**Background**
After floods, volunteers shovel mud for days, bent at the hips, often where there is no electricity. Relief organisations want a passive waist-assist exoskeleton: a worn support that takes up energy as the wearer stoops and gives it back on rising.

**Goals**
- Give at least 12 N·m at each hip while rising from a 90 degree stoop, also when worn in.
- Resist walking with less than 1 N·m up to 20 degrees of hip flexion.
- Follow the hip 100 degrees forward, 20 back and 25 outward.
- Let the wearer free each leg with one hand, for sitting and stairs, without taking the device off.
- Last 200,000 stoops.

**Constraints**
- Volume: 100 a year.
- Wearers measure 340 to 365 mm across the hips over work clothes. Refitting with hand tools is acceptable.
- At most 560 mm wide, for house and van doors, and 65 mm deep behind the back, for sitting in vehicles.
- At most 4.5 kg.
- A sideways push of 100 N at the thigh does no damage.
- If any part that carries the assist breaks, stored energy must not throw parts at the wearer.
- Used in rain, mud and sun, and hosed down. Everything that soaks up sweat comes off by hand for washing.
- Cost to make: 1,500 euros a set, tooling included over the first year.
- The maker is a small builder of work aids. It has filament printers with a 250 mm square bed, a larger resin printer and an assembly bench. Foundries, moulders, sewing rooms, machine shops, laminators, spring makers, sheet and tube shops, heat treaters and coaters are within reach.

# The design

### What a stoop asks of each hip

Assist must start after 20 degrees and be strong at 90. I let it start at 27 degrees and travel to 120. Friction adds to the torque while stooping and takes from it while rising, so the structure sees more than the wearer gets back. I size the parts for 40 N·m a hip: full bend, a worn transmission and the adjuster at its strongest setting. With the cuff 223 mm below the hip axis, the thigh presses on it with 39.57/0.223 ≈ 177 N (39.57 N·m before rounding).

The side load is 100 N at the cuff. The sideways hinge lies 44 mm above the flexion axis, so its stops must hold 100 × 0.267 ≈ 27 N·m.

### Where the energy is kept, and how it reaches the hip

| Choice | Alternative | Why it loses |
|---|---|---|
| Compression springs in the back | Torsion spring at each hip | 29 N·m at 1,000 MPa needs 6.7 mm wire and about six turns of 60 mm: a 40 mm stack. Even in the pulley's place it adds 30 mm a side and uses up the 560 mm |
| Compression spring in a closed tube | Extension spring | A broken hook frees the energy, and nothing limits overstretch |
| Rope in a sheath | Bare rope over rollers | It would cross the sideways hinge 14.5 mm off its axis. A 40 degree swing moves it 10 mm, or 17 degrees of assist setting |
| Printed housings | Moulded housings | One 10,000 euro tool adds 100 euros to each of the first 100 sets |

The sheath ends on the hip block, so swinging the leg out doesn't wind the rope. Friction is the price. Its three bends turn 160 degrees. At a friction coefficient of 0.05, the pull differs by e^(0.05 × 2.79) = 1.15 each way, and about 76% of the work returns.

### A spring that cannot get out

The rope runs on a 33.5 mm pulley radius, 0.585 mm a degree. A 25 mm radius would raise the worst pull from 1,180 to 1,600 N. The 2.5 mm rope breaks at 4 kN, 3.4 times the worst pull.

The main spring has 4.5 mm chrome-silicon wire, 32.5 mm outside, with 11.5 active coils: 16.6 N/mm. At 90 degrees it is pressed 38 mm, less about 3 mm that rope and sheath give: 35 × 16.6 × 0.0335 ≈ 19 N·m. Rising returns 17 N·m with a new sheath and 14 with a worn one.

Its worst force is 875 N, or 850 MPa with the curvature factor. At 90 degrees it is 560 MPa. For the life asked, the wire is shot-peened and preset.

Each spring lies in a 36 × 1 mm tube, screwed shut at both ends. The rope pulls a cable nut down through the spring. From 15 to 27 degrees the nut only squeezes a light take-up spring, 14 N at most, or 0.5 N·m. Then it lands in the spring cap and the main spring works. An M8 adjuster sets that point from 24 to 34 degrees, about 2 degrees a turn.

The tube also sets the depth: housing 44.5 mm with its lid, plus a 10 mm pad.

### Letting the leg go

The thigh lug turns freely on the pulley's axle. A pawl in the lug picks up a one-toothed catch wheel on the axle at 15 degrees. At a mean tooth radius of 14.5 mm, 40 N·m is 2.8 kN on a face about 4.5 × 6 mm, or roughly 100 MPa, so both pieces are hardened.

A lobed wheel at the front of the thigh link turns 54 degrees and draws 7.5 mm of wire; 4.1 mm lifts the pawl off the tooth. A ball detent holds the wheel at off. The wearer does this upright, when the tooth is unloaded.

### From thigh to back

The cuff's shell stands inboard so that the link hangs plumb beside the thigh. That puts the push 119 mm inside the beam: 177 × 0.119 = 21 N·m of twist. A closed 30 × 15 × 1.5 mm tube takes it at about 18 MPa along its plain length; a channel would be far softer.

Pulley and axle are one piece in two sealed bearings, 18 mm apart. On the inner one, the rope puts 1,180 × 21/18 = 1.4 kN and the cuff 177 × 105/18 = 1.0 kN. If they add fully, that is 2.4 kN, and a sideways push of 100 N at the thigh, at right angles to the cuff's, makes it 3.0. A common 6805 is rated for 2.6 at rest, so the inner bearing is a sealed full-complement one of the same size, rated for at least 3.7. Its inner ring is bonded to the axle, which backs it on one side only. It is the tightest margin here; a larger bearing would thicken the hip. On the outer bearing the sideways push and the cuff's act at right angles: 0.2 + √(0.86² + 1.24²) ≈ 1.7 kN of its 2.3.

The hip block hangs in a truss's fork on an 8 mm hardened pin. Its bushes are 38 mm apart, so the 40 N·m is about 1,050 N on each, or 13 MPa. A finger of the block lands on the truss at 10 degrees inward and 30 outward. Flexion also ends metal on metal, with a polyurethane pad to take the knock first.

Two pairs of screws, 83 mm apart, hold the truss to the housing. Keys between them carry the shear. Removable 15 mm spacers give the two hip widths.

### Pieces, materials and what the process asks

| Pieces | Material | Process and its demand |
|---|---|---|
| Outer shell, foot blocks, cuffs, yoke, strap eyes, spacers, guards, end plates | ASA, for sunlight | Filament printing. The 388 × 365 mm housing is split in three for the bed |
| Thigh covers | Painted resin | Resin printing, as they are 299 mm long |
| Lids | ABS | Laser-cut flat |
| Spine; hip plates | 5052 | Laser-cut; the spine has two bends |
| Trusses, hip blocks | 6061 | Milled; corner radii suit standard cutters |
| Thigh lugs; pulleys, cuff pins | 7075 | Milled; turned, pulleys also milled |
| Spring-pack ends, caps, nuts; release wheels | 6061 | Turned; nuts and wheels also milled |
| Guide tubes, thigh beams | 6061 | Sawn from stock tube |
| Hinge pins; catch wheels, pawls | Stainless 420 | Turned; laser-cut; all hardened |
| Hinge bushes | Phosphor bronze | Turned |
| Cap buffers; tab washers | NBR; stainless 304 | Cut from sheet; laser-cut |
| Main; light springs | Spring steel; stainless 304 | Coiled |
| Straps and belt; pads | Fabric; foam | Cut flat, then sewn or laid in place |

Bearings, polymer bushes, ropes with their ends, sheath parts, buckles, ladder locks and screws are bought.

### Rope route, assembly and washing

Each rope is made up and proof-loaded first. It runs from the nut down through the spring into its sheath, out of the foot, along the truss to the hip block, and round the pulley to a stop in an open notch. The hip block's lug is slotted, so the finished rope is laid in.

Foot blocks and shell go onto the spine, then the spring packs, lid, spacers and trusses. The belt is hung on the trusses with its hip plates. Each leg is built separately and pinned into its fork. The vest goes on last.

The vest is only threaded on, and back and thigh pads lie on hook and loop. The adjusters are reached through hatches under the back pad. The belt and its sewn hip pads are screwed on, so they need a tool. Each thigh strap is held round the front bar of its cuff by a three-bar slider, and round the rear bar by hook and loop, so it pulls out by hand; stitches in the front loop would keep it there. For washing, fasteners that open by hand must replace the belt's six screws, with their hold and their room beside the thigh still to be worked out.

### Check against the brief

| Target | Verdict |
|---|---|
| 12 N·m on rising at 90 degrees | Met by calculation at the 27 degree setting: 17 new, 14 worn. At 34 degrees it is about 12.7 worn, a thin margin that hangs on the sheath's friction, which must be measured |
| Under 1 N·m to 20 degrees | Met by calculation, without seal drag: 0.5 N·m, about 0.6 with worn-sheath friction; the earliest setting is 24 degrees |
| 100 forward, 20 back, 25 out | Met: 120, 25, 30 |
| One-handed release | To be tested with muddy gloves |
| 200,000 stoops | To be tested, rope and sheath above all |
| Hips 340 to 365 mm | To be tested: the pads stand 338 or 368 apart, and the belt must take up sizes between |
| 560 wide, 65 deep | Met: 503 mm, and 59 mm square to the back pad, at the trusses' lower rear corners |
| 4.5 kg | Estimates run from 3.3 to 3.8 kg; to be weighed |
| 100 N sideways | Met by calculation for the hip bearings at full assist: the push puts 100 × 0.223/0.018 ≈ 1,240 N on the inner one, and 1.38 + √(1.04² + 1.24²) ≈ 3.0 kN stays within its 3.7. The truss is estimated at up to 170 MPa; to be tested |
| No thrown parts | Closed packs and pulley guards; to be tested by cutting a rope, and by breaking a loaded pawl and thigh link |
| Rain, mud, sun, hosing | Sealed bearings and drains, ASA and paint outside; to be tested. The main springs, belt rivets, and cuff and end-plate screws are only blackened, and need a coat against rust |
| Washable by hand removal | Missed for belt and hip pads; met for vest, thigh straps, back and thigh pads |
| 1,500 euros | Not costed: all pieces, bought parts and assembly must be priced before release. Printing without tools, stock tube, and pulleys and release wheels that fit both sides serve it |

The weak spots are sheath friction, the inner hip bearing and having only two widths.

The model below doesn't yet have a belt that comes off without tools, and this holds up its release.

design.py (build123d, millimetres) builds the pieces and their assembly, and ends with product, the parts list, where each made piece names the folder of its shop programs. Its other words: bodies: what moves as one, the first standing still; joins: how the copies of a body hold; joints: a tree, each at 0 in the pose drawn; stops: copies that meet at the end of a range; couples: gears, screws, belts and cables; followers: pushed along until they touch; springs: their two ends; cables: drawn only; order: each copy with the way it comes from, and how far; show: about six seconds of the product at work; stands: false if it is held, hung or bolted down; mounted: what a wall, door or bench holds; bends: pressed aside as the other moves; carries: the load of its use; yearly: how many are made in a year; spec: the ratings, loads, sizes and flows of such a product; drives: what moves each axis. Part 1 of 4:

FILE: design.py
"""Passive waist-assist exoskeleton: two springs in the back housing pull on two hip pulleys through wire ropes."""

from math import asin, atan2, cos, degrees, dist, hypot, radians, sin, tan

from build123d import *


# ---------------------------------------------------------------- pose and axes
# Trunk frame: u forward, v up the back, on the hip axis. Side pieces are drawn for the right side: x = u, y = v, z outward.
RIGHT, LEFT = 1, -1
SIDES = (RIGHT, LEFT)
LEAN = 37
FLEXION = {RIGHT: 25, LEFT: 60}
FLEXION_RANGE = (-25, 120)
REST, ENGAGE = 15, 27  # flexion at which the pawl picks up the pulley, and at which the main spring takes over
ABDUCTION_RANGE, SWIVEL = (-10, 30), 15
HINGE_OUT, HINGE_V = 217, 44  # abduction pin: from the middle plane, and above the hip axis
CUFF_V = -223

# ---------------------------------------------------------------- holes for standard screws
CLEAR = {3: 3.4, 4: 4.5, 5: 5.5}
GLUE = 0.1  # play round what is bonded in
INSERT_LENGTH = {3: 5, 4: 6, 5: 8}
CLINCH_HOLE = {4: 5.4, 5: 6.4}
SINK = 2.24  # ISO 10642 head, in diameters
PRESS, LEAD_IN = 0.02, 0.4  # interference in aluminium; chamfer at the mouth of a seat

# ---------------------------------------------------------------- back housing: x to the wearer's left, y up, z forward from its rear face
HOUSING_AT, RAKE = (-179, 177), 4
DEPTH, EDGE = 43, 2.5
LID_T, WALL, SHELL_WALL = 1.5, 2, 1.5
BOTTOM, SEAM, TOP, SEAM_GAP = -6, 112, 257, 0.1
TRUSS_T, SPACER_T = 16, 15  # 394 between the pulley guards; 364 without the width spacers, on M5 x 10 screws
FOOT_X = HINGE_OUT - TRUSS_T / 2 - SPACER_T
FOOT_IN, FOOT_END, FOOT_DEPTH, ARCH_Y = 180, -108, 38, -48
ARCH_X, FOOT_TOP, WAIST_X = 135, 3, 92  # half widths across the back at the arch and the waist; FOOT_TOP is a height
CROWN = [(82, 240, 30), (50, TOP, 30)]
LID_SCREWS = [(76, 103), (76, 0)]
SHELL_LID_SCREWS = [(82, 126)]
YOKE_SCREWS = [(76, 224), (46, 249)]  # one on each side of an arm's root
FOOT_SPINE_SCREWS = [(54, 100), (8, 100), (47, 13), (10, 13)]
SHELL_SPINE_SCREWS = [(52, 135), (54, 224)]
BOSS_D = 10
VENT = (14, 16, 3)  # in the foot block's side: y, z, across
SHEATH_WAY, SNOUT_D, SNOUT_REACH, GROMMET = 8.8, 13, 10, (12, 2, 8)  # grommet: flange across, flange thick, stem long
LEG_POCKET = (-83, -22, 6, 32, 10)  # under the width spacer: from y to y, from z to z, deep
ARM_FLOOR = ARCH_Y + 11  # the low end of the arm's hollow, where it drains
ARM_WINDOW = (18, 88, 24, 25)  # in the arm's end wall: from y to y, high, middle
BACK_PAD = (120, 175, 10, 118)  # wide, long, thick, middle
HATCH = (37, 84, 40, 30)  # under the back pad, for two spanners on the rope adjuster: x, y, wide, high

# ---------------------------------------------------------------- spine and spring packs
SPINE_Z, SPINE_T, SPINE_X, SPINE_Y, SPINE_TOP = 5, 1.5, 64, (0, 232), DEPTH - WALL - 0.2
SPINE_TAB = (30, 251)  # the web runs on under the tube heads: half its width, its end
SPINE_WINDOWS = [(0, 56, 102, 66), (0, 172, 84, 108)]  # x, y, wide, high
FLANGE_SLOT = (37, 27, 24, 11)  # for the sheath: y, z, long, high
FLANGE_HOLE_D, FLANGE_HOLES = 20, [(86 + 26 * k, 23) for k in range(6)]
WEB = SPINE_Z + SPINE_T
ROPE_D, SHEATH_D, GROOVE = 2.5, 6, 2.7
FERRULE = (7, 10, 1.5)  # a steel cup on each end of the sheath: across, long, its floor
SOCKET_D, SOCKET_DEPTH, ROPE_HOLE = FERRULE[0] + 0.1, 8, 3  # it stands on the flat floor of a socket
# Each pack is a closed aluminium tube, which keeps spring, cap and nut in if a rope parts. Lengths run up its axis from the tube's lower end.
TUBE_D, TUBE_BORE, TUBE_LENGTH = 36, 34, 155  # drawn tube 36 x 1, EN 754-7
PACK_AT, PACK_TILT, SPRING_Z = (38.5, 96.5), 7, WEB + TUBE_D / 2
PLUG_D, PLUG_THREAD, PLUG_SCREWS = TUBE_BORE - 0.3, 7.5, (0, 120, 240)  # the screw at 0 comes through shell and spine
SEAT, SEAT_BOSS_D, SEAT_HOLES = (3, 11), 13, (11.3, 8.5)  # the plug: from, to; its holes: radius, across
# Chrome-silicon wire (EN 10270-2 VDSiCr), ends ground, shot-peened and preset: 560 MPa in a stoop to 90 degrees, 850 at most
MAIN = dict(wire=4.5, outer=32.5, active_coils=11.5, free_length=127)
TAKE_UP = dict(wire=0.9, outer=12, active_coils=7, free_length=36)  # 8 to 14 N
MAIN_SET, TAKE_UP_SET = 126, 13  # lengths as the main spring engages
CAP_FLANGE, CAP_D, CAP_BORE, CAP_LENGTH, CAP_FLOOR, STUD_HOLE = 3, 18.5, 16, 29, 2.5, 5.5
CAP_TOP = SEAT[1] + MAIN_SET + CAP_FLANGE
BUFFER_T, HEAD_T, HEAD_RECESS = 4, 9, (22, 7)
HEAD_FROM = CAP_TOP + BUFFER_T
PLUG_AT = (sum(SEAT) / 2, HEAD_FROM + HEAD_T / 2)
NUT_D, NUT_FLATS, NUT_FLANGE, NUT_BODY_D = 14.8, 13, 4, 9
STUD_LENGTH, STUD_THREAD, STUD_PROUD = 45, 25, 4
ADJUSTER_M, ADJUSTER_THREAD, ADJUSTER_HEAD, ADJUSTER_OUT, ADJUSTER_NUT = 8, 25, (10, 10), 8, 4  # head: across flats, long; a turn moves ENGAGE by 2.1 degrees
ADJUSTER_TRAVEL = ADJUSTER_THREAD - ADJUSTER_OUT - ADJUSTER_NUT - SEAT[1]  # outward, until the nut that is bonded on its tip meets the seat: ENGAGE is 24 to 34
SHEATH_R, SHEATH_DROP, SHEATH_KNEE, SHEATH_RISE = 50, 38, (140, -35, 38), 80  # its three bends: under the pack, in the arch, and up the rope from the pulley

# ---------------------------------------------------------------- truss
FORK = (-29.3, 21.3)
PRONG_U, PRONG_V = (-41, 32), 35
PRONG_BEVEL = 4.8  # lets hip block and thigh link by at the ends of both ranges
CORNER, NOOK = 3.2, 2.1  # inside corners of pockets; those of the truss's windows and fork
TRUSS_OUTLINE = [(-176, 65, 2), (-141, 66, 6), (-85, 49.5, 20), (PRONG_U[0], 51.5, NOOK), (PRONG_U[0], PRONG_V, 2), (FORK[0], PRONG_V), (FORK[0], 59.5, NOOK),
                 (-3, 73, 5), (FORK[1], 63, NOOK), (FORK[1], PRONG_V + 4), (FORK[1] + 2, PRONG_V), (PRONG_U[1], PRONG_V), (PRONG_U[1], 82, 3), (-50, 123, 60),
                 (-132, 159, CORNER), (-134, 181, 5), (-176, 181, 2)]
TRUSS_WINDOWS = [[(-132, 120), (-133, 86), (-110, 82)], [(-128, 128), (-107, 86), (-95, 117)], [(-93, 103), (-103, 77), (-82, 75)],
                 [(-90, 115), (-76, 70), (-60, 105)], [(-58, 97), (-70, 68), (-43, 69)], [(-55, 102), (-42, 73), (-17, 90)]]
TAB_SLOPE = [(182, TRUSS_T / 2 - 4), (157, TRUSS_T / 2)]  # (v, z): the top tab slopes in toward the housing
TRUSS_SCREWS = [(-167, 84), (-142, 84), (-169, 167), (-150, 167)]
PLATE_SCREWS = [(-76, 58), (-40, 58)]
SCREW_SEAT_D, TRUSS_SEAT_Z, PLATE_SEAT_Z, PLATE_BOSS_D = 10.2, -6, -2, 10  # the depths of the screws' seats
KEY, KEY_PLAY, KEY_EASE, SPACER_PAD, SPACER_WEB = (7, 14, 2.5), 0.2, 0.6, (11, 19), 3  # a key between each pair of screws takes the shear
# Prongs and screw pads are of full thickness; the inner face steps back over the lattice, and again round the root
PRONG_ZONES = [[(-47, 25), (-20, 25), (-20, 65), (-47, 65, 6)], [(FORK[1], 25), (42, 25), (42, 95), (FORK[1], 95)]]
LATTICE_Z, ROOT_Z, ROOT_U, PAD_END = -4, 2, -135, 6.5
TRUSS_SKIN, TRUSS_WALL = 1.2, 1.5  # what the pocket in each bay of the inner face leaves
TRUSS_BAYS = [[(-176, 89.5), (-133.5, 89.5), (-133.5, 161.5), (-176, 161.5)], [(-176, 65), (-141, 66), (-141, 78.5), (-176, 78.5)],
              [(-133.5, 130), (-93, 116.5), (-84, 138), (-133.5, 159.5)], [(-93, 116), (-58, 104.5), (-50, 123), (-84, 138)], [(-58, 103), (-24, 92), (-18, 104), (-50, 122)],
              [(-41, 73.5), (-33, 62), (-11, 74), (-20, 88)], [(-71, 50.5), (-46, 53), (-46, 69), (-71, 68)], [(-108, 56.5), (-81, 49.5), (-81, 75), (-104, 77)],
              [(-134, 65), (-108, 57), (-104, 77), (-134, 83.5)]]
# Abduction ends on metal: the hip block's finger lands flat on a floor in the fork's corner, or on a ledge behind the front prong
FINGER_U, FINGER_V, LANDING_Z = (11, 20), (62, 72), 2
LEDGE_V, LEDGE_Z = (41.5, 51), (-24, -16.5)
LANDING = [(u, v, CORNER) for u, v in ((FINGER_U[0] - 1.3, 58), (FORK[1], 58), (FORK[1], FINGER_V[1] + 3.5), (FINGER_U[0] - 1.3, FINGER_V[1] + 3.5))]
LEDGE = [(FINGER_U[0], LEDGE_V[0], 1), (PRONG_U[1], LEDGE_V[0], 2), (PRONG_U[1], 58, 4), (23.5, 58, 2), (23.5, LEDGE_V[1], CORNER), (FINGER_U[0], LEDGE_V[1], 1)]

# ---------------------------------------------------------------- hip block, hinge and pulley
HIP_R, HIP_U, HIP_TOP, HIP_STEP, HIP_FRONT, HIP_NOSE = 38.5, (-28, FINGER_U[1]), (55, 59), 16, 25, (31, 26, PRONG_V - 1)  # the shoulder's face: u, from v to v
HIP_SHOULDER = [(HIP_FRONT, 18, CORNER), (*HIP_NOSE[:2], 2), (HIP_NOSE[0], HIP_NOSE[2], 1), (HIP_U[1], HIP_NOSE[2], CORNER)]
HIP_EAR = (-22, -28.5, 8)
HIP_OVAL = (-2.5, 31, 20, 13)
HIP_HOLES = [(-30, -1, 7), (19, 26, 4)]
HIP_Z, HIP_FACE = (-10, 11.4), 1.5  # inner and outer face; what the pockets leave of it
HIP_POCKET = [(-25.5, 15.5), (-15, 15.5), (-6, 21.2), (15, 21.2), (15, 34), (9.5, 39), (9.5, 56.5), (-18.5, 54.2), (-18.5, 39), (-25.5, 22)]
RING_POCKET, RING_ANGLES = (21.2, 37), (167, 294)  # from radius to radius
PIN_D, PIN_HEAD, BUSH_D, BUSH_LENGTH, BUSH_FLANGE = 8, (13, 2.5), 10, 10, (12, 1)
BEARING, SMALL_BEARING, INNER_RING = (25, 37, 7), (20, 32, 7), 3.8  # size 6805, sealed and full-complement: 3.65 kN at full pull with a side push, of C0 3.7; 6804-2RS
BEARING_Z, SMALL_BEARING_Z, HIP_BOSS_D, HIP_RELIEF_D, HIP_LIP_D = -15, 3, 42, 34.5, 26
PULLEY_R, PULLEY_RIM, PULLEY_T, PULLEY_Z = 33.5, 36, 7, -14.5
PULLEY_FACES = (PULLEY_Z - PULLEY_T / 2, PULLEY_Z + PULLEY_T / 2)
HUB_D, RECESS_D, RECESS_Z = 28, 45, BEARING_Z - 0.5  # the block's boss stands in this recess
COLLAR_D, HEX, HEX_KEY, HEX_PLAY, TIP_D, AXLE_END, AXLE_THREAD = 23, 17, 8.5, 0.04, 15, 30, 11  # one corner of the hexagon is cut back to HEX_KEY
PULLEY_HOLES = (12, 22, range(60, 301, 48))  # in its web: across, radius, angles
AXLE_BORES = [(19.5, -3), (15, 10)]  # across, up to z
STOP_D, STOP_LENGTH = 5, 12  # the dowel on which the pulley rests
REST_PIN, REST_SLOT, REST_LAND = (25.3, 320), 8.4, 30  # radius and angle; the pulley's slot for it, and how far its ends stay from the notch
REST_FLOOR = BEARING_Z + STOP_LENGTH + 1
NOTCH = REST_PIN[1] + REST_LAND - degrees((REST_SLOT - STOP_D) / 2 / REST_PIN[0]) - REST  # where the rope's stop lies, from the link's x
ROPE_LEAVES, ROPE_STOP, NOTCH_FLOOR = 168, (5.5, 10), 29  # the sleeve that is swaged on the rope: across, long
LUG_ALONG, LUG_WIDE, LUG_Z = (23, 38), 11, (-19.5, HIP_Z[0] - 0.3)  # the sheath's stop, along the rope from the pulley
GUARD_T, GUARD_Z, GUARD_THREAD, GUARD_SCREWS = 1.5, -20.1, 7.5, [(-24.5, -31.7), (27, 30)]
RATIO = radians(PULLEY_R)  # mm of rope a degree

# ---------------------------------------------------------------- hip plate and belt
PLATE_T, PLATE_Z = 3, -25
PLATE_OUTER = [(-93, 65), (-94, 15), (-76, -32), (-25, -66)]
PLATE_INNER = [(-26, -51), (-55, -4), (-32, 41)]
BELT_SCREWS = [(-71, 12), (-61, -28), (-36, -55)]
WING_T, HIP_PAD_T, WING_BAND = 2, 6, (21, 66)  # the band keeps clothes out of the abduction stop
WING_OUTLINE = [(30, WING_BAND[1], 8), (-88, WING_BAND[1], 10), (-89, 0, 50), (-62, -50, 30), (-28, -64, 5), (-24, -48, 5), (-46, -26, 20), (-46, WING_BAND[0], 14),
                (41, WING_BAND[0], 14), (41, -22, 15), (62, -46, 6), (84, -28, 6), (48, 47, 20)]
HIP_PAD_OUTLINE = WING_OUTLINE[:8] + [(WING_OUTLINE[0][0], WING_BAND[0], 8)]
LUMBAR, LUMBAR_LAP = (50, 1.5, 41, -35, -113, 55), 100  # wide, thick, v, starts at u, rear u, radius; its halves lap with hook and loop
TAPE_T, LUMBAR_HOOK, LUMBAR_LOOP = 1, 90, 140  # sew-on hook-and-loop tape, and its lengths on the lumbar band
BELT_W, BELT_T, BELT_DROP, BELT_FROM, BELT_FRONT = 75, 2, -33, 42, 138
RIVET_D, RIVET_HOLE, RIVET_PITCH = 3, 3.2, 33

# ---------------------------------------------------------------- thigh link: y up to the hip axis
LINK_Z, LINK_LID_T, BEAM = 12, 1, (30, 15, 1.5)
BEAM_Z, BEAM_Y = LINK_Z + LINK_LID_T, (-50, -262)
BEAM_TOP = BEAM_Z + BEAM[1]
COVER_TOP, PANEL_TOP, COVER_WALL, FACET = 30.5, 33, 1.5, (26.5, 3.5)  # the facet: from x, its fall
HEAD_R, NECK_Y, LINK_X, SHOULDER_Y, LINK_END = 23, -37, 38, -79, -276
PANEL_END, PANEL_RAMP, OVAL, OVAL_Y, OVAL_DOT, HEAD_DOT = -160, 7, (88, 44), -225, (-11, -29), (7, -8)
NOTCH_Y, NOTCH_DEEP, PRONG_W, END_R, END_TOOTH = (-231, -249), 4, 9, OVAL[1] / 2 + 6, (22, 4)  # tooth: x, wide
COVER_SCREWS, COVER_RIBS = [(22.5, -55), (29, -115), (29, -185), (31, -263)], (-104, -177)
LUG_R, CHEEKS, CHEEK_TOP, SLOT_END = 15, (18.5, 24.9), 28.9, -41.7  # the lug is a fork round catch wheel and pawl
# Its tang fills the tube, which butts on its shoulders; it is bonded with structural epoxy and riveted through
TANG, LUG_END, BEAM_RIVETS, BEAM_RIVET_D = [size - 2 * (BEAM[2] + GLUE) for size in BEAM[:2]], -98.5, [(-6.5, -92), (6.5, -92)], 4
TANG_WINDOW, TANG_WINDOW_Y = (21.5, 29, 5.2), -71  # wide, long, corners
# A solid horn of the lug runs round the hip block, and lands flat on its shoulder or in the round of its ear
HORN_X, HORN_Y, HORN_Z, HORN_HEEL = -6.5, -HIP_R - 1.3, 1.5, -55  # its rear side, top and tip; where the heel's pad lies on the ear
PAD_D, PAD_LENGTH, PAD_HOLE, PAD_PROUD, PAD_Z = 4, 6, 4.3, 0.8, 5.5  # a polyurethane pad in each face takes the knock before the metal meets
LUG_BUSH, TIP_BUSH = (20, 23, 7, 30, 1.5), (TIP_D, 17, 5, 23, 1)  # bore, seat, long, flange across and thick
CATCH_Z, CATCH_T, CATCH_R, TOOTH_R, TOOTH_ANGLES = CHEEKS[0] + 0.2, 6, 12, 17, (-45, -30, 14)  # the tooth's face, the end of its land, the foot of its ramp
ROOT_R = 0.5  # inside corners of hardened pieces
PAWL_AT, PAWL_PIN, PAWL_HEEL, PAWL_SOLE = (0, -32), (6, 16), (-31.5, -27), 12  # its sole spans so many degrees of the catch wheel
PAWL_SPRING, PAWL_SPRING_X, PAWL_SPRING_Y, PAWL_SEAT = dict(wire=0.6, outer=4.5, active_coils=12, free_length=19.5), 9, (-44.5, -29), 5  # 6 to 13 N
END_SCREW, END_PILOT = 22.5, 2.3
CUFF_WASHER, TAB_T, TAB_TIP = (22, 2), 1, (12, -15)
WIRE_D, WIRE_STOP, WIRE_HOLE, WIRE_X, WIRE_R = 1.5, (4, 4), 2.4, 17, 8  # the release wire turns round a post, and winds on the wheel, at that radius
WIRE_POST, WIRE_Z, TAIL_Z, TAIL_R = (WIRE_X + WIRE_R, -70), CATCH_Z + CATCH_T / 2, 26.5, 18.4
LOOP_HOLES = [(34.6, -70, 20, 57), (18.2, 12.7, TAIL_Z, 165), (-22.2, -22, TAIL_Z, 230), (-30.4, -60, WIRE_Z, 330)]  # x, y, z, and the wire's heading
WHEEL_AT, WHEEL_D, WHEEL_T, WHEEL_LOBES, WHEEL_SCALLOP = (46, -33), 22, 6, 6, (13, 7)  # scallops: radius of their centres, across
WHEEL_TURN = 54  # it draws 7.5 of wire, and 4.1 take the pawl off the tooth
WHEEL_SET, PAWL_LIFT = -WHEEL_TURN / 2, WHEEL_TURN * WIRE_R / WIRE_X
WIRE_WAY = degrees(atan2(WHEEL_AT[1] - WIRE_POST[1], WHEEL_AT[0] - WIRE_POST[0]))
WHEEL_SHOULDER, WHEEL_BORE, WHEEL_RECESS, WHEEL_GROOVE = (5, 4), 5.1, (9.5, 3.9), (3, 4.85)  # across, long; across, its floor; from z to z
NIPPLE = (4, 7, 2.5)  # a screw nipple clamps the wire in the wheel, and resets its length from outside: across, long, up to its cross hole
TRACK_R, TRACK_W, WHEEL_PEG = 7, 3.2, (3, 6, 1.7)  # peg and ball run in tracks under the wheel; the peg: across, long, proud
PLUNGER, PLUNGER_COLLAR, BALL_D, BALL_STROKE = (5, 6), (5.6, 1), 4, 1
BALL_AT, BALL_PROUD, DETENT_D, DETENT_LAND = 90, 0.7, 2.8, 0.5  # the hole at "off" holds 150 N mm against the pawl spring's 55
EAR = [(21.8, -46), (26, -46), (24.5, -39, 2.5), (52, -39, 6), (52, -31), (57, -25, 2), (47, -16, 10), (21.8, -20)]
EAR_Z = 20  # so far out that it passes the fork in a squat with the knees apart
EAR_TOP = EAR_Z + INSERT_LENGTH[4]
EAR_SECTION = [(20, BEAM_Z), (26, BEAM_Z), (39, EAR_Z, 6), (60, EAR_Z), (60, EAR_TOP), (32, EAR_TOP, 6), (24, COVER_TOP - 2), (20, COVER_TOP - 2)]  # (x, z)
EAR_RIB = [(21.6, -32), (18.5, -42), (18.5, -59), (36, -59), (36, -32)]  # inside the cover, it ties the ear to roof and screw boss
ROOF_PAD = [(-6, -22), (-6, -38), (8, -49), (24, -49), (24, -13), (8, -13)]  # the roof is thickened down to the lug, which takes a knock on the ear

# ---------------------------------------------------------------- cuff: its plan, x forward and y outward
CUFF_H, CUFF_FACE, CUFF_PLATE, CUFF_BOSS_D = 68, 7.5, 1.5, 44
CUFF_BACK = PLATE_Z - WING_T - HIP_PAD_T - 3  # the shell stands off to just inside the hip pad's face, so that the link hangs plumb beside the thigh
CUFF_INSIDE = [(-43, -44), (-29, CUFF_BACK, 20), (19, CUFF_BACK, 18), (53, -74, 45), (59, -116, 45), (45, -142)]
CUFF_OUTSIDE = [(47.8, -143.5, 1.5), (62.2, -117, 47), (62, -38, 50), (24, CUFF_FACE, 12), (-24, CUFF_FACE, 4), (-24, -33, 2), (-30, -32.6, 8), (-45, -40.5, 1.5)]
# The stand-off is a truss of thin webs, with cells that are open at both ends
CUFF_CELLS = [[(-17.4, CUFF_PLATE), (-4, CUFF_PLATE), (-4, -5), (4, -5), (4, CUFF_PLATE), (22.4, CUFF_PLATE), (21.1, -33)], [(-22.5, 2.8), (-22.5, -34.2), (19.2, -34.2)],
              [(24, 3), (22.7, -33.5), (54.5, -33.5)], [(21.5, -35.2), (58.8, -75.5), (59.5, -48), (55.3, -35.2)]]
CUFF_BUSH, CUFF_FLANGE, CUFF_BOLTS = (14, 16, 17, 22, 1), (38, 5), 14  # PTFE-lined bush, ISO 3547; the pin's flange; radius of its screws
PEG_R, PEG_D, PEG_Z, PEG_LENGTH, PEG_WAY = 25, 4, -2, 18, 17  # the peg swings in a hole of the beam
THIGH_PAD_T, CUFF_BAR_LENGTH, CUFF_BULB_D = 6, 40, 10

# ---------------------------------------------------------------- harness
WEB_W, WEB_T, BAR_D = 25, 1.5, 4
LOOP_R, LOOP_SLANT, LOOP_LAYER = (BAR_D + WEB_T) / 2, 30, WEB_T + 0.1
FOLD_R, FOLD_RUN, FOLD_LEAD = 1.5 * WEB_T, 6.5, WEB_W / 2 + 1  # where a tail flops over: its radius, the webbing in the bend, and the run up to it
LOCK_PITCH, LOCK_NOSE = 10, (-12, -8.5)  # ladder lock: from its grip bar to its anchor bar, and to the bar that pinches the tail
SHOULDER_W, SHOULDER_T, SHOULDER_SPLAY = 50, 5, 12
CHEST_U, SHOULDER_FROM, CHEST_V = 92, (52, 190), 318
SHOULDER_STEPS = [145, ("roll", 56, 62), 80, ("roll", 46, 55), 63]
TOP_LAP, TOP_GAP, TOP_SLANT, TOP_LOCK = 25, 8, 8, 24
EYE_AT, EYE_PITCH, EYE_HEIGHT, EYE_BAR_LENGTH = (173, -4), 40, 11, 32
SIDE_SLOPE, SIDE_R = 12, 68
YOKE_BASE, YOKE_T, YOKE_BAR_D = [(0, 240), (38, 240, 20), (68, 218, 6), (82, 218, 6), (82, 240, 20), (53, 255, 12), (0, 255)], 10, 8
BUCKLE_BARS, BELT_WEB_W = 44, 50

UP = (Align.CENTER, Align.CENTER, Align.MIN)
INWARD, OUTWARD, FORE, AFT, ABOVE, BELOW = (0, 0, -1), (0, 0, 1), (1, 0, 0), (-1, 0, 0), (0, 1, 0), (0, -1, 0)  # for side pieces
BACKWARD, FORWARD = (0, 0, -1), (0, 0, 1)  # in the housing


# ================================================================ drawing aids
def polar(r, angle):
    return r * cos(radians(angle)), r * sin(radians(angle))


def both(points):
    """Each point, and its mirror image across x = 0."""
    return [(s * p[0], *p[1:]) for s in (-1, 1) for p in points]


def symmetric(half):
    """A closed outline from its right half."""
    return half + [(-p[0], *p[1:]) for p in reversed(half) if p[0]]


def corner(before, p, after):
    """How far a path turns left at p, and how much of each leg the radius of p takes."""
    turn = degrees(atan2(after[1] - p[1], after[0] - p[0]) - atan2(p[1] - before[1], p[0] - before[0]))
    turn = (turn + 180) % 360 - 180
    return turn, p[2] * tan(radians(abs(turn) / 2)) if len(p) > 2 else 0


def outline(points):
    """A face through corners (x, y) or (x, y, radius)."""
    stops = []
    for before, p, after in zip(points[-1:] + points[:-1], points, points[1:] + points[:1]):
        turn, leg = corner(before, p, after)
        here = Vector(p[:2])
        way_in, way_out = (here - Vector(before[:2])).normalized(), (Vector(after[:2]) - here).normalized()
        stops.append((here - way_in * leg, way_in, here + way_out * leg, leg))
    edges = []
    for (start, way, end, leg), following in zip(stops, stops[1:] + stops[:1]):
        if leg:
            edges.append(Edge.make_tangent_arc(start, way, end))
        if (following[0] - end).length > 1e-6:
            edges.append(Edge.make_line(end, following[0]))
    face = Face(Wire(edges))
    return face if face.normal_at().Z > 0 else -face


def level(z):
    return Plane.XY.offset(z)


def slab(shape, low, high, mode=Mode.ADD):
    """Extrudes a flat shape between two heights."""
    extrude(shape.moved(Pos(0, 0, low)), amount=high - low, dir=(0, 0, 1), mode=mode)


def bore(at, along, d, depth, point=0):
    """A hole from a point along a direction; point: the drill's angle, where the hole is blind."""
    start = Plane(origin=at, z_dir=along)
    add(Solid.make_cylinder(d / 2, depth, start), mode=Mode.SUBTRACT)
    if point:
        add(Solid.make_cone(d / 2, 0, d / 2 / tan(radians(point / 2)), start.offset(depth)), mode=Mode.SUBTRACT)


def insert_hole(at, along, m, play=0):
    """The seat of a knurled insert, with room under it for the screw's tip."""
    bore(at, along, m + 1 + play, INSERT_LENGTH[m] + 4)


def countersink(at, along, m, depth):
    """A clearance hole for an ISO 10642 screw."""
    bore(at, along, CLEAR[m], depth)
    add(Solid.make_cone(SINK * m / 2, m / 2, (SINK - 1) * m / 2, Plane(origin=at, z_dir=along)), mode=Mode.SUBTRACT)


def turned(profile):
    """Revolves a profile of (radius, z) about z."""
    revolve(Plane.XZ * outline(profile), Axis.Z)


def lead_in(at, along, d, size=LEAD_IN):
    """The chamfer at the mouth of a hole."""
    add(Solid.make_cone(d / 2 + size, d / 2 - size, 2 * size, Plane(origin=at, z_dir=along)), mode=Mode.SUBTRACT)


def arc_slot(r, wide, angles):
    """A slot with round ends, bent about the origin."""
    with BuildSketch() as plan:
        SlotArc(Edge.make_three_point_arc(*(polar(r, a) for a in (angles[0], sum(angles) / 2, angles[1]))), wide)
    return plan.sketch.face()


def bent(points, r):
    """Points with their directions along a line in space, whose corners are bends of radius r."""
    ways = [(b - a).normalized() for a, b in zip(points, points[1:])]
    stops = [(points[0], ways[0])]
    for p, a, b in zip(points[1:], ways, ways[1:]):
        leg = r * tan(radians(a.get_angle(b) / 2))
        stops += [(p - a * leg, a), (p + b * leg, b)]
    return stops + [(points[-1], ways[-1])]


# ================================================================ straps
# A strap starts at its origin along x, wide along y. A step is a length, a ("roll", angle, radius) toward +z, a ("turn", angle, radius) toward +y,
# or a ("fold", 180, slant), which rolls it over a line that lies at 45 degrees to it.
def stride(step):
    if not isinstance(step, tuple):
        return Pos(step, 0, 0)
    if step[0] == "fold":
        _, angle, slant = step
        over = Pos(0, -FOLD_RUN * tan(radians(slant)), 0) * stride(("roll", angle, FOLD_R))
        return stride(FOLD_LEAD) * Rot(0, 0, slant) * over * Rot(0, 0, -slant) * stride(FOLD_LEAD)
    kind, angle, r = step
    r *= 1 if angle > 0 else -1
    return Pos(0, 0, r) * Rot(0, -angle, 0) * Pos(0, 0, -r) if kind == "roll" else Pos(0, r, 0) * Rot(0, 0, angle) * Pos(0, -r, 0)


def walk(steps):
    """Where a strap has got to after these steps."""
    place = Location()
    for step in steps:
        place *= stride(step)
    return place


def steps_through(points):
    """The steps of a band along a plan of corners with their radii."""
    turns = [(0, 0), *(corner(*points[k - 1:k + 2]) for k in range(1, len(points) - 1)), (0, 0)]
    steps = []
    for k in range(1, len(points)):
        steps.append(dist(points[k - 1][:2], points[k][:2]) - turns[k - 1][1] - turns[k][1])
        if k < len(points) - 1:
            steps.append(("roll", turns[k][0], points[k][2]))
    return steps


def loop(side, tail, layer=LOOP_LAYER):
    """Steps that take webbing round a bar and lay it back on itself; side: 1 if the bar lies toward +z."""
    slant = (2 * LOOP_R * cos(radians(LOOP_SLANT)) - layer) / sin(radians(LOOP_SLANT))
    return [("roll", side * (180 + LOOP_SLANT), LOOP_R), slant, ("roll", -side * LOOP_SLANT, LOOP_R), tail]


def start_of(points):
    """The place of a band whose plan lies in the xy plane."""
    way = (Vector(points[1][:2]) - Vector(points[0][:2])).normalized()
    return Plane(origin=points[0][:2], x_dir=way, z_dir=(-way.Y, way.X, 0)).location


def beside(points, gap):
    """The same plan, moved to its left by gap."""
    ways = [(Vector(b[:2]) - Vector(a[:2])).normalized() for a, b in zip(points, points[1:])]
    moved = []
    for k, p in enumerate(points):
        a, b = ways[max(k - 1, 0)], ways[min(k, len(ways) - 1)]
        shift = Vector(-a.Y - b.Y, a.X + b.X) * (gap / (1 + a.dot(b)))
        moved.append((p[0] + shift.X, p[1] + shift.Y, *(r - gap * (1 if a.cross(b).Z > 0 else -1) for r in p[2:])))
    return moved


def toward(p, q, length):
    """The point at that distance from p on the way to q."""
    f = length / dist(p[:2], q[:2])
    return p[0] + (q[0] - p[0]) * f, p[1] + (q[1] - p[1]) * f


def fold(step):
    """Webbing that is folded over a slanting line."""
    skew, crease = tan(radians(step[2])), stride(FOLD_LEAD) * Rot(0, 0, step[2])
    mitred = outline([(0, -WEB_W / 2), (FOLD_LEAD + skew * WEB_W / 2, -WEB_W / 2), (FOLD_LEAD - skew * WEB_W / 2, WEB_W / 2), (0, WEB_W / 2)])
    core = crease * Plane(origin=(0, 0, FOLD_R), x_dir=(0, 0, -1), z_dir=(0, -skew, 0)).location
    with BuildPart() as band:
        for end in (Location(), stride(step) * Rot(0, 0, 180)):
            extrude(end * Pos(0, 0, -WEB_T / 2) * mitred, amount=WEB_T)
        sweep(crease * Face.make_rect(hypot(WEB_W, WEB_W), WEB_T, Plane.YZ), core * Edge.make_helix(2 * FOLD_RUN, FOLD_RUN, FOLD_R, lefthand=skew < 0), is_frenet=True)
    return band.part


def strap(width, thickness, steps, rivets=None):
    """rivets: the step in which a pair of them stands, and how far along it."""
    with BuildPart() as band:
        for k, step in enumerate(steps):
            here = Plane(walk(steps[:k]))
            section = Face.make_rect(width, thickness, Plane(origin=here.origin, x_dir=here.y_dir, z_dir=here.x_dir))
            if not isinstance(step, tuple):
                extrude(section, amount=step)
            elif step[0] == "fold":
                add(here * fold(step))
            else:
                kind, angle, r = step
                inward = (here.z_dir if kind == "roll" else here.y_dir) * (1 if angle > 0 else -1)
                revolve(section, Axis(here.origin + inward * r, here.x_dir.cross(inward)), abs(angle))
        if rivets:
            with Locations(*rivet_places(steps, *rivets)):
                Cylinder(RIVET_HOLE / 2, 2 * thickness, mode=Mode.SUBTRACT)
    return band.part


def rivet_places(steps, k, along):
    return [walk(steps[:k]) * Pos(along, side * RIVET_PITCH / 2) for side in (-1, 1)]


# ================================================================ frames
HIP_HEIGHT = -LINK_END * cos(radians(LEAN - FLEXION[RIGHT])) + LINK_X * sin(radians(LEAN - FLEXION[RIGHT]))  # the right link's tip is at z = 0
TRUNK = Pos(0, 0, HIP_HEIGHT) * Rot(0, LEAN, 0)
HOUSING_IN_TRUNK = Plane(origin=(HOUSING_AT[0], 0, HOUSING_AT[1]), x_dir=(0, 1, 0), z_dir=(cos(radians(RAKE)), 0, sin(radians(RAKE)))).location
HOUSING = TRUNK * HOUSING_IN_TRUNK
SIDE = {s: TRUNK * Plane(origin=(0, -s * HINGE_OUT, 0), x_dir=(1, 0, 0), z_dir=(0, -1, 0)).location for s in SIDES}
THIGH = {s: SIDE[s] * Rot(0, 0, FLEXION[s]) for s in SIDES}
FLIP = {RIGHT: Location(), LEFT: Rot(0, 180, 0)}  # a piece that is symmetric across the link serves both sides
CUFF = {s: THIGH[s] * Pos(0, CUFF_V, 0) * Rot(s * 90, 0, 0) for s in SIDES}
LID_TOP = DEPTH + LID_T


def seen_from(frame, place):
    return frame.inverse() * place


def on_side(frame, s, at, way=(0, 0, 1), across=None):
    """A place given for the right side, with its z along way."""
    hand = lambda v: (v[0], v[1], s * v[2])
    return frame[s] * Plane(origin=hand(at), x_dir=across and hand(across), z_dir=hand(way)).location


def in_housing(at, way=(0, 0, 1)):
    return HOUSING * Plane(origin=at, z_dir=way).location


PACK = {s: Plane(origin=(-s * PACK_AT[0], PACK_AT[1], SPRING_Z), x_dir=BACKWARD, z_dir=(*polar(1, 90 - s * PACK_TILT), 0)).location for s in SIDES}
PACK_MOUNTS = [tuple((PACK[LEFT] * Pos(0, 0, t)).position)[:2] for t in PLUG_AT]
PULLEY = {s: on_side(THIGH, s, (0, 0, 0), OUTWARD, (*polar(1, NOTCH), 0)) for s in SIDES}
WHEEL = {s: on_side(THIGH, s, (*WHEEL_AT, EAR_TOP), OUTWARD, (*polar(1, WHEEL_SET), 0)) for s in SIDES}


def on_spring(s, t):
    return HOUSING * PACK[s] * Pos(0, 0, t)


def drawn_in(s):
    """Rope that the pulley has taken up past the point where the main spring engages."""
    return (FLEXION[s] - ENGAGE) * RATIO


def along_rope(length, aside=0):
    """A point on the rope's straight run from the pulley to the sheath."""
    x, y = polar(PULLEY_R + aside, ROPE_LEAVES)
    return x + ROPE_WAY[0] * length, y + ROPE_WAY[1] * length


def beside_rope(lengths, wide, *radius):
    """A strip along that run."""
    return outline([(*along_rope(lengths[k], side * wide / 2), *radius) for k, side in ((0, -1), (1, -1), (1, 1), (0, 1))])


def swung(v, z, abduction):
    """Where a point of the hip block lies at that abduction."""
    (a, b), (c, d) = polar(v - HINGE_V, -abduction), polar(z, 90 - abduction)
    return HINGE_V + a + c, b + d


def on_link(u, v, flexion):
    """Where a point of the hip block lies on the thigh link at that flexion."""
    return tuple(Vector(u, v).rotate(Axis.Z, -flexion))[:2]


CAP_SUNK = {s: max(drawn_in(s), 0) for s in SIDES}
MAIN_LENGTH = {s: MAIN_SET - CAP_SUNK[s] for s in SIDES}
TAKE_UP_FROM = {s: CAP_TOP - CAP_SUNK[s] - CAP_LENGTH + CAP_FLOOR for s in SIDES}
TAKE_UP_LENGTH = {s: TAKE_UP_SET + CAP_SUNK[s] - drawn_in(s) for s in SIDES}
NUT_AT = {s: TAKE_UP_FROM[s] + TAKE_UP_LENGTH[s] for s in SIDES}
FOOT_FACE = seen_from(HOUSING, SIDE[LEFT] * Pos(0, 0, HINGE_OUT - FOOT_X))  # the left foot's side, with z into it
FOOT_INSERTS = [tuple((FOOT_FACE * Pos(*p)).position) for p in TRUSS_SCREWS]
SCREW_PAIRS = [((a[0] + b[0]) / 2, a[1], b[0] - a[0]) for a, b in (TRUSS_SCREWS[:2], TRUSS_SCREWS[2:])]  # u, v, pitch
EYE_SCREWS = [(EYE_AT[0], EYE_AT[1] + k * EYE_PITCH / 2) for k in (-1, 1)]
ROPE_WAY = polar(1, ROPE_LEAVES - 90)
SHEATH_FROM = (PACK[LEFT] * Pos(0, 0, -SHEATH_DROP)).position
SHEATH_OUT = (Vector(SHEATH_KNEE) - SHEATH_FROM).normalized()
SNOUT_AT = SHEATH_FROM + SHEATH_OUT * ((BOTTOM + WALL / 2 - SHEATH_FROM.Y) / SHEATH_OUT.Y)
SNOUT = {s: Plane(origin=(-s * SNOUT_AT.X, SNOUT_AT.Y, SNOUT_AT.Z), z_dir=(-s * SHEATH_OUT.X, SHEATH_OUT.Y, SHEATH_OUT.Z)).location for s in SIDES}
EAR_ON_LINK = on_link(*HIP_EAR[:2], FLEXION_RANGE[0])
STOP_PADS = [(tuple(Vector(*EAR_ON_LINK, PAD_Z) + Vector(polar(HIP_EAR[2], HORN_HEEL))), (*polar(1, HORN_HEEL), 0)),  # the mouth of each hole, and the way in
             ((*on_link(HIP_NOSE[0], sum(HIP_NOSE[1:]) / 2, FLEXION_RANGE[1]), PAD_Z), (*polar(1, -FLEXION_RANGE[1]), 0))]
WHEEL_PEG_AT, PLUNGER_AT = (tuple(Vector(WHEEL_AT) + Vector(polar(TRACK_R, a)))[:2] for a in (180, BALL_AT))
PLUNGER_TOP = EAR_TOP + BALL_PROUD - BALL_STROKE


# ---------------------------------------------------------------- where the straps run
SHOULDER = {s: TRUNK * Plane(origin=(CHEST_U, -s * SHOULDER_FROM[0], SHOULDER_FROM[1]), x_dir=(0, -s * sin(radians(SHOULDER_SPLAY)), cos(radians(SHOULDER_SPLAY))),
                             z_dir=(-1, 0, 0)).location for s in SIDES}
FACING, TOP_R, LOOP_BACK = (SHOULDER_T + WEB_T) / 2, (YOKE_BAR_D + WEB_T) / 2, -walk(loop(-1, 0)).position.X
YOKE_BAR = {s: SHOULDER[s] * walk(SHOULDER_STEPS) * Pos(TOP_GAP, 0, WEB_T - FACING - TOP_R) for s in SIDES}
# The top strap is sewn under the shoulder strap's end, and runs round the yoke's bar to a ladder lock, which a tab holds on the shoulder
TOP_STEPS = [TOP_LAP + TOP_GAP, ("roll", -180 - TOP_SLANT, TOP_R), TOP_LOCK, *loop(1, 24), ("roll", 70, 22), 12, ("roll", 45, 45), 34]
TOP_STRAP = {s: YOKE_BAR[s] * Pos(-TOP_LAP - TOP_GAP, 0, TOP_R) for s in SIDES}
TAB_BEND, TAB_SEAM = 10, 22
TAB_RISE = (TOP_R * (1 + cos(radians(TOP_SLANT))) - 2 * WEB_T) / sin(radians(TOP_SLANT)) - TOP_LOCK - LOCK_PITCH - TAB_BEND * tan(radians(TOP_SLANT / 2))
TOP_TAB_STEPS = [TAB_SEAM, ("roll", -TOP_SLANT, TAB_BEND), TAB_RISE, *loop(-1, TAB_RISE - LOOP_BACK), ("roll", TOP_SLANT, TAB_BEND - LOOP_LAYER), TAB_SEAM]
TOP_LOCKS = {s: TOP_STRAP[s] * walk(TOP_STEPS[:3]) * Pos(0, 0, LOOP_R) * Rot(180, 0, 0) for s in SIDES}
TOP_TAB = {s: TOP_LOCKS[s] * Pos(LOCK_PITCH, 0, LOOP_R) * Rot(0, 0, 180) * walk(TOP_TAB_STEPS[:3]).inverse() for s in SIDES}
CHEST_FACE = CHEST_U + FACING + WEB_T
EYE_BAR = seen_from(TRUNK, HOUSING * Pos(*EYE_AT, DEPTH + EYE_HEIGHT)).position
SIDE_TURN_R, SIDE_FROM, SIDE_LOCK, SLIDER_BACK = 60, 32, 68, 29
SIDE_RUN = (CHEST_FACE - SIDE_R - 3 - SIDE_TURN_R * sin(radians(SIDE_SLOPE)) - EYE_BAR.X) / cos(radians(SIDE_SLOPE))
SIDE_V = EYE_BAR.Z + SIDE_RUN * sin(radians(SIDE_SLOPE)) + SIDE_TURN_R * (1 - cos(radians(SIDE_SLOPE)))
# A side strap runs from its hanging tail through a ladder lock on the chest, round the ribs and the strap eye, and back through a slider
SIDE_TAIL = {s: [112, ("roll", -LEAN, 30), 64, ("fold", 180, -45 * s), *reversed(loop(-1, 4))] for s in SIDES}
SIDE_STEPS = {s: [*SIDE_TAIL[s], EYE_AT[0] + LOOP_R - SIDE_R - SIDE_LOCK, ("roll", 90, SIDE_R), 3, ("turn", -s * SIDE_SLOPE, SIDE_TURN_R), SIDE_RUN, *loop(1, 78)]
              for s in SIDES}
SIDE_TAB_STEPS = [SIDE_LOCK - LOCK_PITCH - SIDE_FROM, *loop(-1, SIDE_LOCK - LOCK_PITCH - SIDE_FROM - LOOP_BACK)]


def on_chest(s, out, v, way=1):
    """A strap that lies on the chest and heads outward (way 1) or inward (-1), with its z toward the wearer."""
    return TRUNK * Plane(origin=(CHEST_FACE, -s * out, v), x_dir=(0, -s * way, 0), z_dir=(-1, 0, 0)).location


SIDE_STRAP = {s: on_chest(s, SIDE_LOCK, SIDE_V) * walk(SIDE_TAIL[s]).inverse() for s in SIDES}
CHEST_FROM = 100
CHEST_STEPS = {RIGHT: [CHEST_FROM - BUCKLE_BARS / 2, *loop(-1, 22)]}
CHEST_STEPS[LEFT] = [*CHEST_STEPS[RIGHT], ("fold", 180, 45), 1, ("roll", -LEAN - 12, 20), 118]

# Plans of the belt's right half: x forward, y to the wearer's left. The left half is the same, turned over.
OVER_X = {RIGHT: Location(), LEFT: Rot(180, 0, 0)}
WING_IN = HINGE_OUT + PLATE_Z - WING_T
LUMBAR_Y = WING_IN - HIP_PAD_T - LUMBAR[1] / 2
LUMBAR_PLAN = [(LUMBAR[3], -LUMBAR_Y), (LUMBAR[4], -LUMBAR_Y, LUMBAR[5]), (LUMBAR[4], LUMBAR_LAP / 2)]
LUMBAR_TAPE = {s: TRUNK * Plane(origin=(LUMBAR[4] + s * TAPE_T / 2, s * LUMBAR_LAP / 2, LUMBAR[2]), x_dir=(0, -s, 0), z_dir=FORE).location for s in SIDES}  # from each half's end
SEAT_FROM, SEAT_ANGLE, SEAT_REACH, SEAT_R = (-48, -34), 242, 105, 80  # buttock strap, in two halves on a ladder lock
SEAT_Y = WING_IN - HIP_PAD_T - WEB_T / 2
SEAT_PLAN = [(0, -SEAT_Y), (SEAT_REACH, -SEAT_Y, SEAT_R), (SEAT_REACH, -LOCK_PITCH / 2)]
SEAT_RUN = steps_through(SEAT_PLAN)
SEAT_STEPS = [*SEAT_RUN, *loop(-1, SEAT_RUN[-1] - LOOP_BACK), ("roll", -20, SEAT_R + LOOP_LAYER), 4]
SEAT_STRAP = {s: TRUNK * Pos(SEAT_FROM[0], 0, SEAT_FROM[1]) * Rot(0, -SEAT_ANGLE, 0) * OVER_X[s] * start_of(SEAT_PLAN) for s in SIDES}
BELT_Y = WING_IN - BELT_T / 2
BELT_PLAN = [(BELT_FROM, -BELT_Y), (88, -BELT_Y, 30), (BELT_FRONT, -100, 60), (BELT_FRONT, -38)]
BELT_OVER = beside(BELT_PLAN, -(BELT_T + WEB_T) / 2)
BELT_WEB_PLAN = [toward(BELT_OVER[1], BELT_OVER[2], 14), BELT_OVER[2], (BELT_OVER[3][0], -BUCKLE_BARS / 2)]
BELT_STEPS, BELT_WEB_RUN = steps_through(BELT_PLAN), steps_through(BELT_WEB_PLAN)
BELT_WEB_STEPS = [*BELT_WEB_RUN, *loop(-1, BELT_WEB_RUN[-1] - LOOP_BACK), ("roll", -BELT_WEB_RUN[1][1], BELT_WEB_RUN[1][2] + LOOP_LAYER), 32]
RIVETS_FROM, BELT_SLIDER = 7, BELT_WEB_RUN[0] - 14  # from the webbing's end
BELT = {s: Pos(0, 0, HIP_HEIGHT + BELT_DROP) * OVER_X[s] for s in SIDES}
LADDER_LOCKS = [*TOP_LOCKS.values(), *(place * Pos(0, 0, -LOOP_R) for place in (*(on_chest(s, SIDE_LOCK, SIDE_V, -1) for s in SIDES), SEAT_STRAP[RIGHT] * walk(SEAT_RUN)))]

# The thigh strap loops round a bar at each end of the cuff.
CUFF_BARS = [toward(CUFF_INSIDE[0], CUFF_INSIDE[1], BAR_D / 2), toward(CUFF_INSIDE[-1], CUFF_INSIDE[-2], BAR_D / 2)]
THIGH_PLAN = beside([CUFF_BARS[0], (*toward(CUFF_INSIDE[0], CUFF_INSIDE[1], -76), 50), (-106, -192, 66), (*toward(CUFF_INSIDE[-1], CUFF_INSIDE[-2], -56), 32), CUFF_BARS[1]],
                    WEB_T / 2)
THIGH_RUN = steps_through(THIGH_PLAN)
# A slider holds its front loop, and lets go by hand. The rear end folds back, hook tape on loop tape, to set the girth and to let go at a pull
FLAP_LAYER, FLAP_ROLL, LOOP_TAPE_ROLL, TAPE_FROM = WEB_T + 2 * TAPE_T, 35, 65, 8
THIGH_FLAP = [4, ("roll", -FLAP_ROLL, THIGH_RUN[1][2] + FLAP_LAYER), *reversed(loop(-1, THIGH_RUN[0] + walk(loop(-1, 0, FLAP_LAYER)).position.X, FLAP_LAYER))]
LOOP_TAPE_OUT, HOOK_TAPE_OUT = (WEB_T + TAPE_T) / 2, (WEB_T + 3 * TAPE_T) / 2
THIGH_STEPS = [*THIGH_FLAP, *THIGH_RUN, *loop(-1, THIGH_RUN[-1] - LOOP_BACK), ("roll", -30, THIGH_RUN[-2][2] + LOOP_LAYER), 4]
THIGH_SLIDER = 20  # from the front bar
THIGH_STRAP = start_of(THIGH_PLAN) * walk(THIGH_FLAP).inverse()
THIGH_PAD_PLAN = beside([toward(*CUFF_INSIDE[2:4], 10), *CUFF_INSIDE[3:5], toward(CUFF_INSIDE[-1], CUFF_INSIDE[-2], 10)], -THIGH_PAD_T / 2)

STRAPS = {  # width, thickness, steps, rivets
    "shoulder pad": (SHOULDER_W, SHOULDER_T, [*SHOULDER_STEPS[:-1], SHOULDER_STEPS[-1] - TOP_LAP - 1]),
    "shoulder strap": (SHOULDER_W, WEB_T, [(s[0], s[1], s[2] + FACING) if isinstance(s, tuple) else s for s in SHOULDER_STEPS]),
    "top strap": (WEB_W, WEB_T, TOP_STEPS),
    "top tab": (WEB_W, WEB_T, TOP_TAB_STEPS),
    "side strap right": (WEB_W, WEB_T, SIDE_STEPS[RIGHT]),
    "side strap left": (WEB_W, WEB_T, SIDE_STEPS[LEFT]),
    "side tab": (WEB_W, WEB_T, SIDE_TAB_STEPS),
    "chest strap right": (WEB_W, WEB_T, CHEST_STEPS[RIGHT]),
    "chest strap left": (WEB_W, WEB_T, CHEST_STEPS[LEFT]),
    "lumbar band": (LUMBAR[0], LUMBAR[1], steps_through(LUMBAR_PLAN)),
    "buttock strap": (WEB_W, WEB_T, SEAT_STEPS),
    "belt front": (BELT_W, BELT_T, BELT_STEPS, (2, BELT_STEPS[2] - BELT_WEB_RUN[0] + RIVETS_FROM)),
    "belt webbing": (BELT_WEB_W, WEB_T, BELT_WEB_STEPS, (0, RIVETS_FROM)),
    "thigh strap": (WEB_W, WEB_T, THIGH_STEPS),
    "thigh pad": (CUFF_H - 4, THIGH_PAD_T, steps_through(THIGH_PAD_PLAN)),
}


# ================================================================ back housing
FOOT_HALF = [(0, BOTTOM), (ARCH_X, BOTTOM), (FOOT_IN, ARCH_Y), (FOOT_X, ARCH_Y), (FOOT_X, FOOT_TOP), (WAIST_X, SEAM)]
HOUSING_HALF = FOOT_HALF[1:] + CROWN


def housing_tray(wall):
    """The whole housing as one open tray, from which the shell and the foot blocks are cut."""
    with BuildPart() as tray:
        slab(outline(symmetric(HOUSING_HALF)), 0, DEPTH)
        chamfer(tray.faces().sort_by(Axis.Z)[0].edges(), EDGE)
        with BuildSketch() as room:
            add(outline(symmetric(HOUSING_HALF)))
            offset(amount=-wall, kind=Kind.INTERSECTION)
        slab(room.sketch, wall, DEPTH, Mode.SUBTRACT)
        chamfer(tray.edges().group_by(Axis.Z).group(wall), EDGE - 1)
    return tray.part


def spine_pads(points):
    """Pads under the spine's web, with countersunk holes from behind."""
    with Locations(*[(x, y, SHELL_WALL) for x, y in points]):
        Cylinder(7, SPINE_Z - SHELL_WALL, align=UP)
    for x, y in points:
        countersink((x, y, 0), (0, 0, 1), 4, SPINE_Z)


def lid_bosses(points):
    with Locations(*[(x, y, SHELL_WALL) for x, y in points]):
        Cylinder(BOSS_D / 2, DEPTH - SHELL_WALL, align=UP)
    for x, y in points:
        insert_hole((x, y, DEPTH), (0, 0, -1), 4)


def keys(play=0):
    """The two keys of a truss or width spacer, or with play their pockets."""
    with BuildPart() as pair:
        with Locations(*[p[:2] for p in SCREW_PAIRS]):
            Box(KEY[0] + play, KEY[1] + play, 2 * (KEY[2] + play))
        if not play:
            chamfer(pair.edges().filter_by(Plane.XY), KEY_EASE)
    return pair.part


def make_outer_back_shell():
    with BuildPart() as shell:
        add(housing_tray(SHELL_WALL))
        split(bisect_by=Plane(origin=(0, SEAM + SEAM_GAP, 0), z_dir=(0, 1, 0)))
        with Locations(*both([(SPINE_X - 4, (SEAM + 1 + SPINE_Y[1]) / 2, SHELL_WALL)])):  # rails under the spine
            Box(4, SPINE_Y[1] - SEAM - 1, SPINE_Z - SHELL_WALL, align=UP)
        with Locations(*both([(x + 4, y, SHELL_WALL) for x, y in SHELL_LID_SCREWS])):
            Box(8, 3, DEPTH - SHELL_WALL, align=UP)
        # Each boss of the yoke is tied to the wall, and by a pad to the nearest screw in the spine
        for (x, y), screw, (dx, dy) in zip(YOKE_SCREWS, (SHELL_SPINE_SCREWS[1], PACK_MOUNTS[1]), ((4, 0), (0, 4))):
            with Locations(*both([(x + dx, y + dy, SHELL_WALL)])):
                Box(5, 5, DEPTH - SHELL_WALL, align=UP)
            with BuildSketch(level(SHELL_WALL)):
                for s in SIDES:
                    SlotCenterPoint((s * (x + screw[0]) / 2, (y + screw[1]) / 2), (s * x, y), BOSS_D + 2)
            extrude(amount=SPINE_Z - SHELL_WALL)
        spine_pads(both(SHELL_SPINE_SCREWS + PACK_MOUNTS[1:]))
        lid_bosses(both(SHELL_LID_SCREWS + YOKE_SCREWS))
    return shell.part


def make_foot_block_left():
    end_x, lip_x, top, roof = SPINE_X + 0.3, SPINE_X - 6, SEAM - SEAM_GAP, DEPTH - WALL
    with BuildPart() as foot:
        add(housing_tray(WALL))
        split(bisect_by=Plane(origin=(0, top, 0), z_dir=(0, -1, 0)))
        split(bisect_by=Plane.YZ.offset(SEAM_GAP))
        slab(outline([(FOOT_IN, ARCH_Y), (FOOT_X, ARCH_Y), (FOOT_X, FOOT_TOP), (FOOT_IN, FOOT_TOP)]), 0, DEPTH)
        slab(outline([(FOOT_IN - 10, ARM_FLOOR), (FOOT_IN, ARCH_Y - 30), (FOOT_IN, FOOT_END, 4), (FOOT_X, FOOT_END), (FOOT_X, ARCH_Y), (FOOT_IN, ARM_FLOOR)]), 0, FOOT_DEPTH)
        # The arm is a closed box that takes the truss's moment as twist; rail and lip clasp the spine's flange
        slab(outline([(lip_x, BOTTOM), *FOOT_HALF[1:-1], (WAIST_X, top - 1), (lip_x, top - 1)]), roof, DEPTH)
        slab(outline([(end_x, BOTTOM + 1), (end_x + 3, BOTTOM + 1), (end_x + 3, top - 1), (end_x, top - 1)]), WALL, roof)
        slab(outline([(end_x + 1, 102), (WAIST_X + 6, 102), (WAIST_X + 6, 102 + WALL), (end_x + 1, 102 + WALL)]), WALL, roof)
        slab(outline([(lip_x, SPINE_Y[0]), (end_x, SPINE_Y[0]), (end_x, top - 1), (lip_x, top - 1)]), WALL, SPINE_Z)
        slab(outline([(FOOT_IN, FOOT_TOP - 1), (FOOT_X - 1, FOOT_TOP - 1), (EYE_AT[0], EYE_SCREWS[1][1] + 8), EYE_SCREWS[1]]), WALL, roof)
        with BuildSketch(Plane.YZ.offset(end_x)):
            with Locations((sum(ARM_WINDOW[:2]) / 2, ARM_WINDOW[3])):
                RectangleRounded(ARM_WINDOW[1] - ARM_WINDOW[0], ARM_WINDOW[2], 9)
        extrude(amount=3, mode=Mode.SUBTRACT)
        with BuildSketch(level(WALL)):
            SlotCenterPoint((Vector(PACK_MOUNTS[0]) + Vector(FOOT_SPINE_SCREWS[0])) / 2, PACK_MOUNTS[0], BOSS_D + 2)
        extrude(amount=SPINE_Z - WALL)
        spine_pads(FOOT_SPINE_SCREWS + PACK_MOUNTS[:1])
        lid_bosses(LID_SCREWS + EYE_SCREWS)
        for at in FOOT_INSERTS:
            insert_hole(at, (-1, 0, 0), 5)
        add(FOOT_FACE * keys(KEY_PLAY), mode=Mode.SUBTRACT)
        with Locations(SNOUT[LEFT]):  # the sheath's snout
            Cylinder(SNOUT_D / 2, 2 * SNOUT_REACH)
            Cylinder(SHEATH_WAY / 2, 2 * SNOUT_REACH, mode=Mode.SUBTRACT)
        bore((FOOT_X, *VENT[:2]), (-1, 0, 0), VENT[2], 24)
        y0, y1, z0, z1, deep = LEG_POCKET
        extrude(Plane.YZ.offset(FOOT_X) * outline([(y0, z0, 4), (y1, z0, 4), (y1, z1, 4), (y0, z1, 4)]), amount=-deep, mode=Mode.SUBTRACT)
        for at, way in (((30, BOTTOM, WALL + 3), ABOVE), ((FOOT_IN - 2, ARM_FLOOR + 1, 0), FORWARD)):  # drains
            bore(at, way, 3.2, 6)
    return foot.part


def make_foot_block_right():
    return mirror(make_foot_block_left(), Plane.YZ)


LID_HOLES = both(LID_SCREWS + SHELL_LID_SCREWS + YOKE_SCREWS)


def make_inner_back_shell():
    with BuildPart() as lid:
        with BuildSketch():
            add(outline(symmetric([(WAIST_X, BOTTOM, 6), (WAIST_X, SEAM), *CROWN])))
            with Locations(*LID_HOLES):
                Circle(CLEAR[4] / 2, mode=Mode.SUBTRACT)
            with Locations(*both([HATCH[:2]])):
                RectangleRounded(*HATCH[2:], 5, mode=Mode.SUBTRACT)
        extrude(amount=LID_T)
    return lid.part


def make_back_pad():
    with BuildPart() as pad:
        with BuildSketch():
            RectangleRounded(BACK_PAD[0], BACK_PAD[1], 25)
        extrude(amount=BACK_PAD[2])
    return pad.part


def make_strap_yoke():
    half = WEB_W / 2 + 1
    arm = [(-4, -half - 5, 3), (16, -half - 5, 7), (18, half + 1, 2), (40, half + 11), (40, half + 37), (-4, half + 8, 3)]
    with BuildPart() as yoke:
        for s in SIDES:
            eye = seen_from(HOUSING, YOKE_BAR[s])
            extrude(eye * Pos(0, 0, -YOKE_BAR_D / 2) * outline([(p[0], s * p[1], *p[2:]) for p in arm]), amount=YOKE_BAR_D, dir=Plane(eye).z_dir)
            with Locations(eye):
                Box(14, 2 * half, YOKE_BAR_D + 2, mode=Mode.SUBTRACT)
                Cylinder(YOKE_BAR_D / 2, 2 * half, rotation=(90, 0, 0))
        split(bisect_by=level(LID_TOP + 1))
        slab(outline(symmetric(YOKE_BASE)), LID_TOP, LID_TOP + YOKE_T)
        for x, y in both(YOKE_SCREWS):
            bore((x, y, LID_TOP), (0, 0, 1), CLEAR[4], YOKE_T)
            bore((x, y, LID_TOP + YOKE_T), (0, 0, 1), 9, 30)
    return yoke.part


EYE_BAR_PLACE = Pos(0, 0, EYE_HEIGHT) * Rot(RAKE - SIDE_SLOPE + 90, 0, 0)


def make_strap_eye():
    with BuildPart() as eye:
        with BuildSketch():
            SlotCenterToCenter(EYE_PITCH, BOSS_D, rotation=90)
        extrude(amount=3)
        for k in (-1, 1):
            with Locations((0, k * (EYE_BAR_LENGTH / 2 - 1.3), 0)):
                Box(BOSS_D, 3, EYE_HEIGHT + 5.4 - k * 2, align=UP)
            bore((0, k * EYE_PITCH / 2, 0), (0, 0, 1), CLEAR[4], 3)
        with Locations(EYE_BAR_PLACE):
            Cylinder((BAR_D + GLUE) / 2, EYE_BAR_LENGTH + 2, mode=Mode.SUBTRACT)
    return eye.part
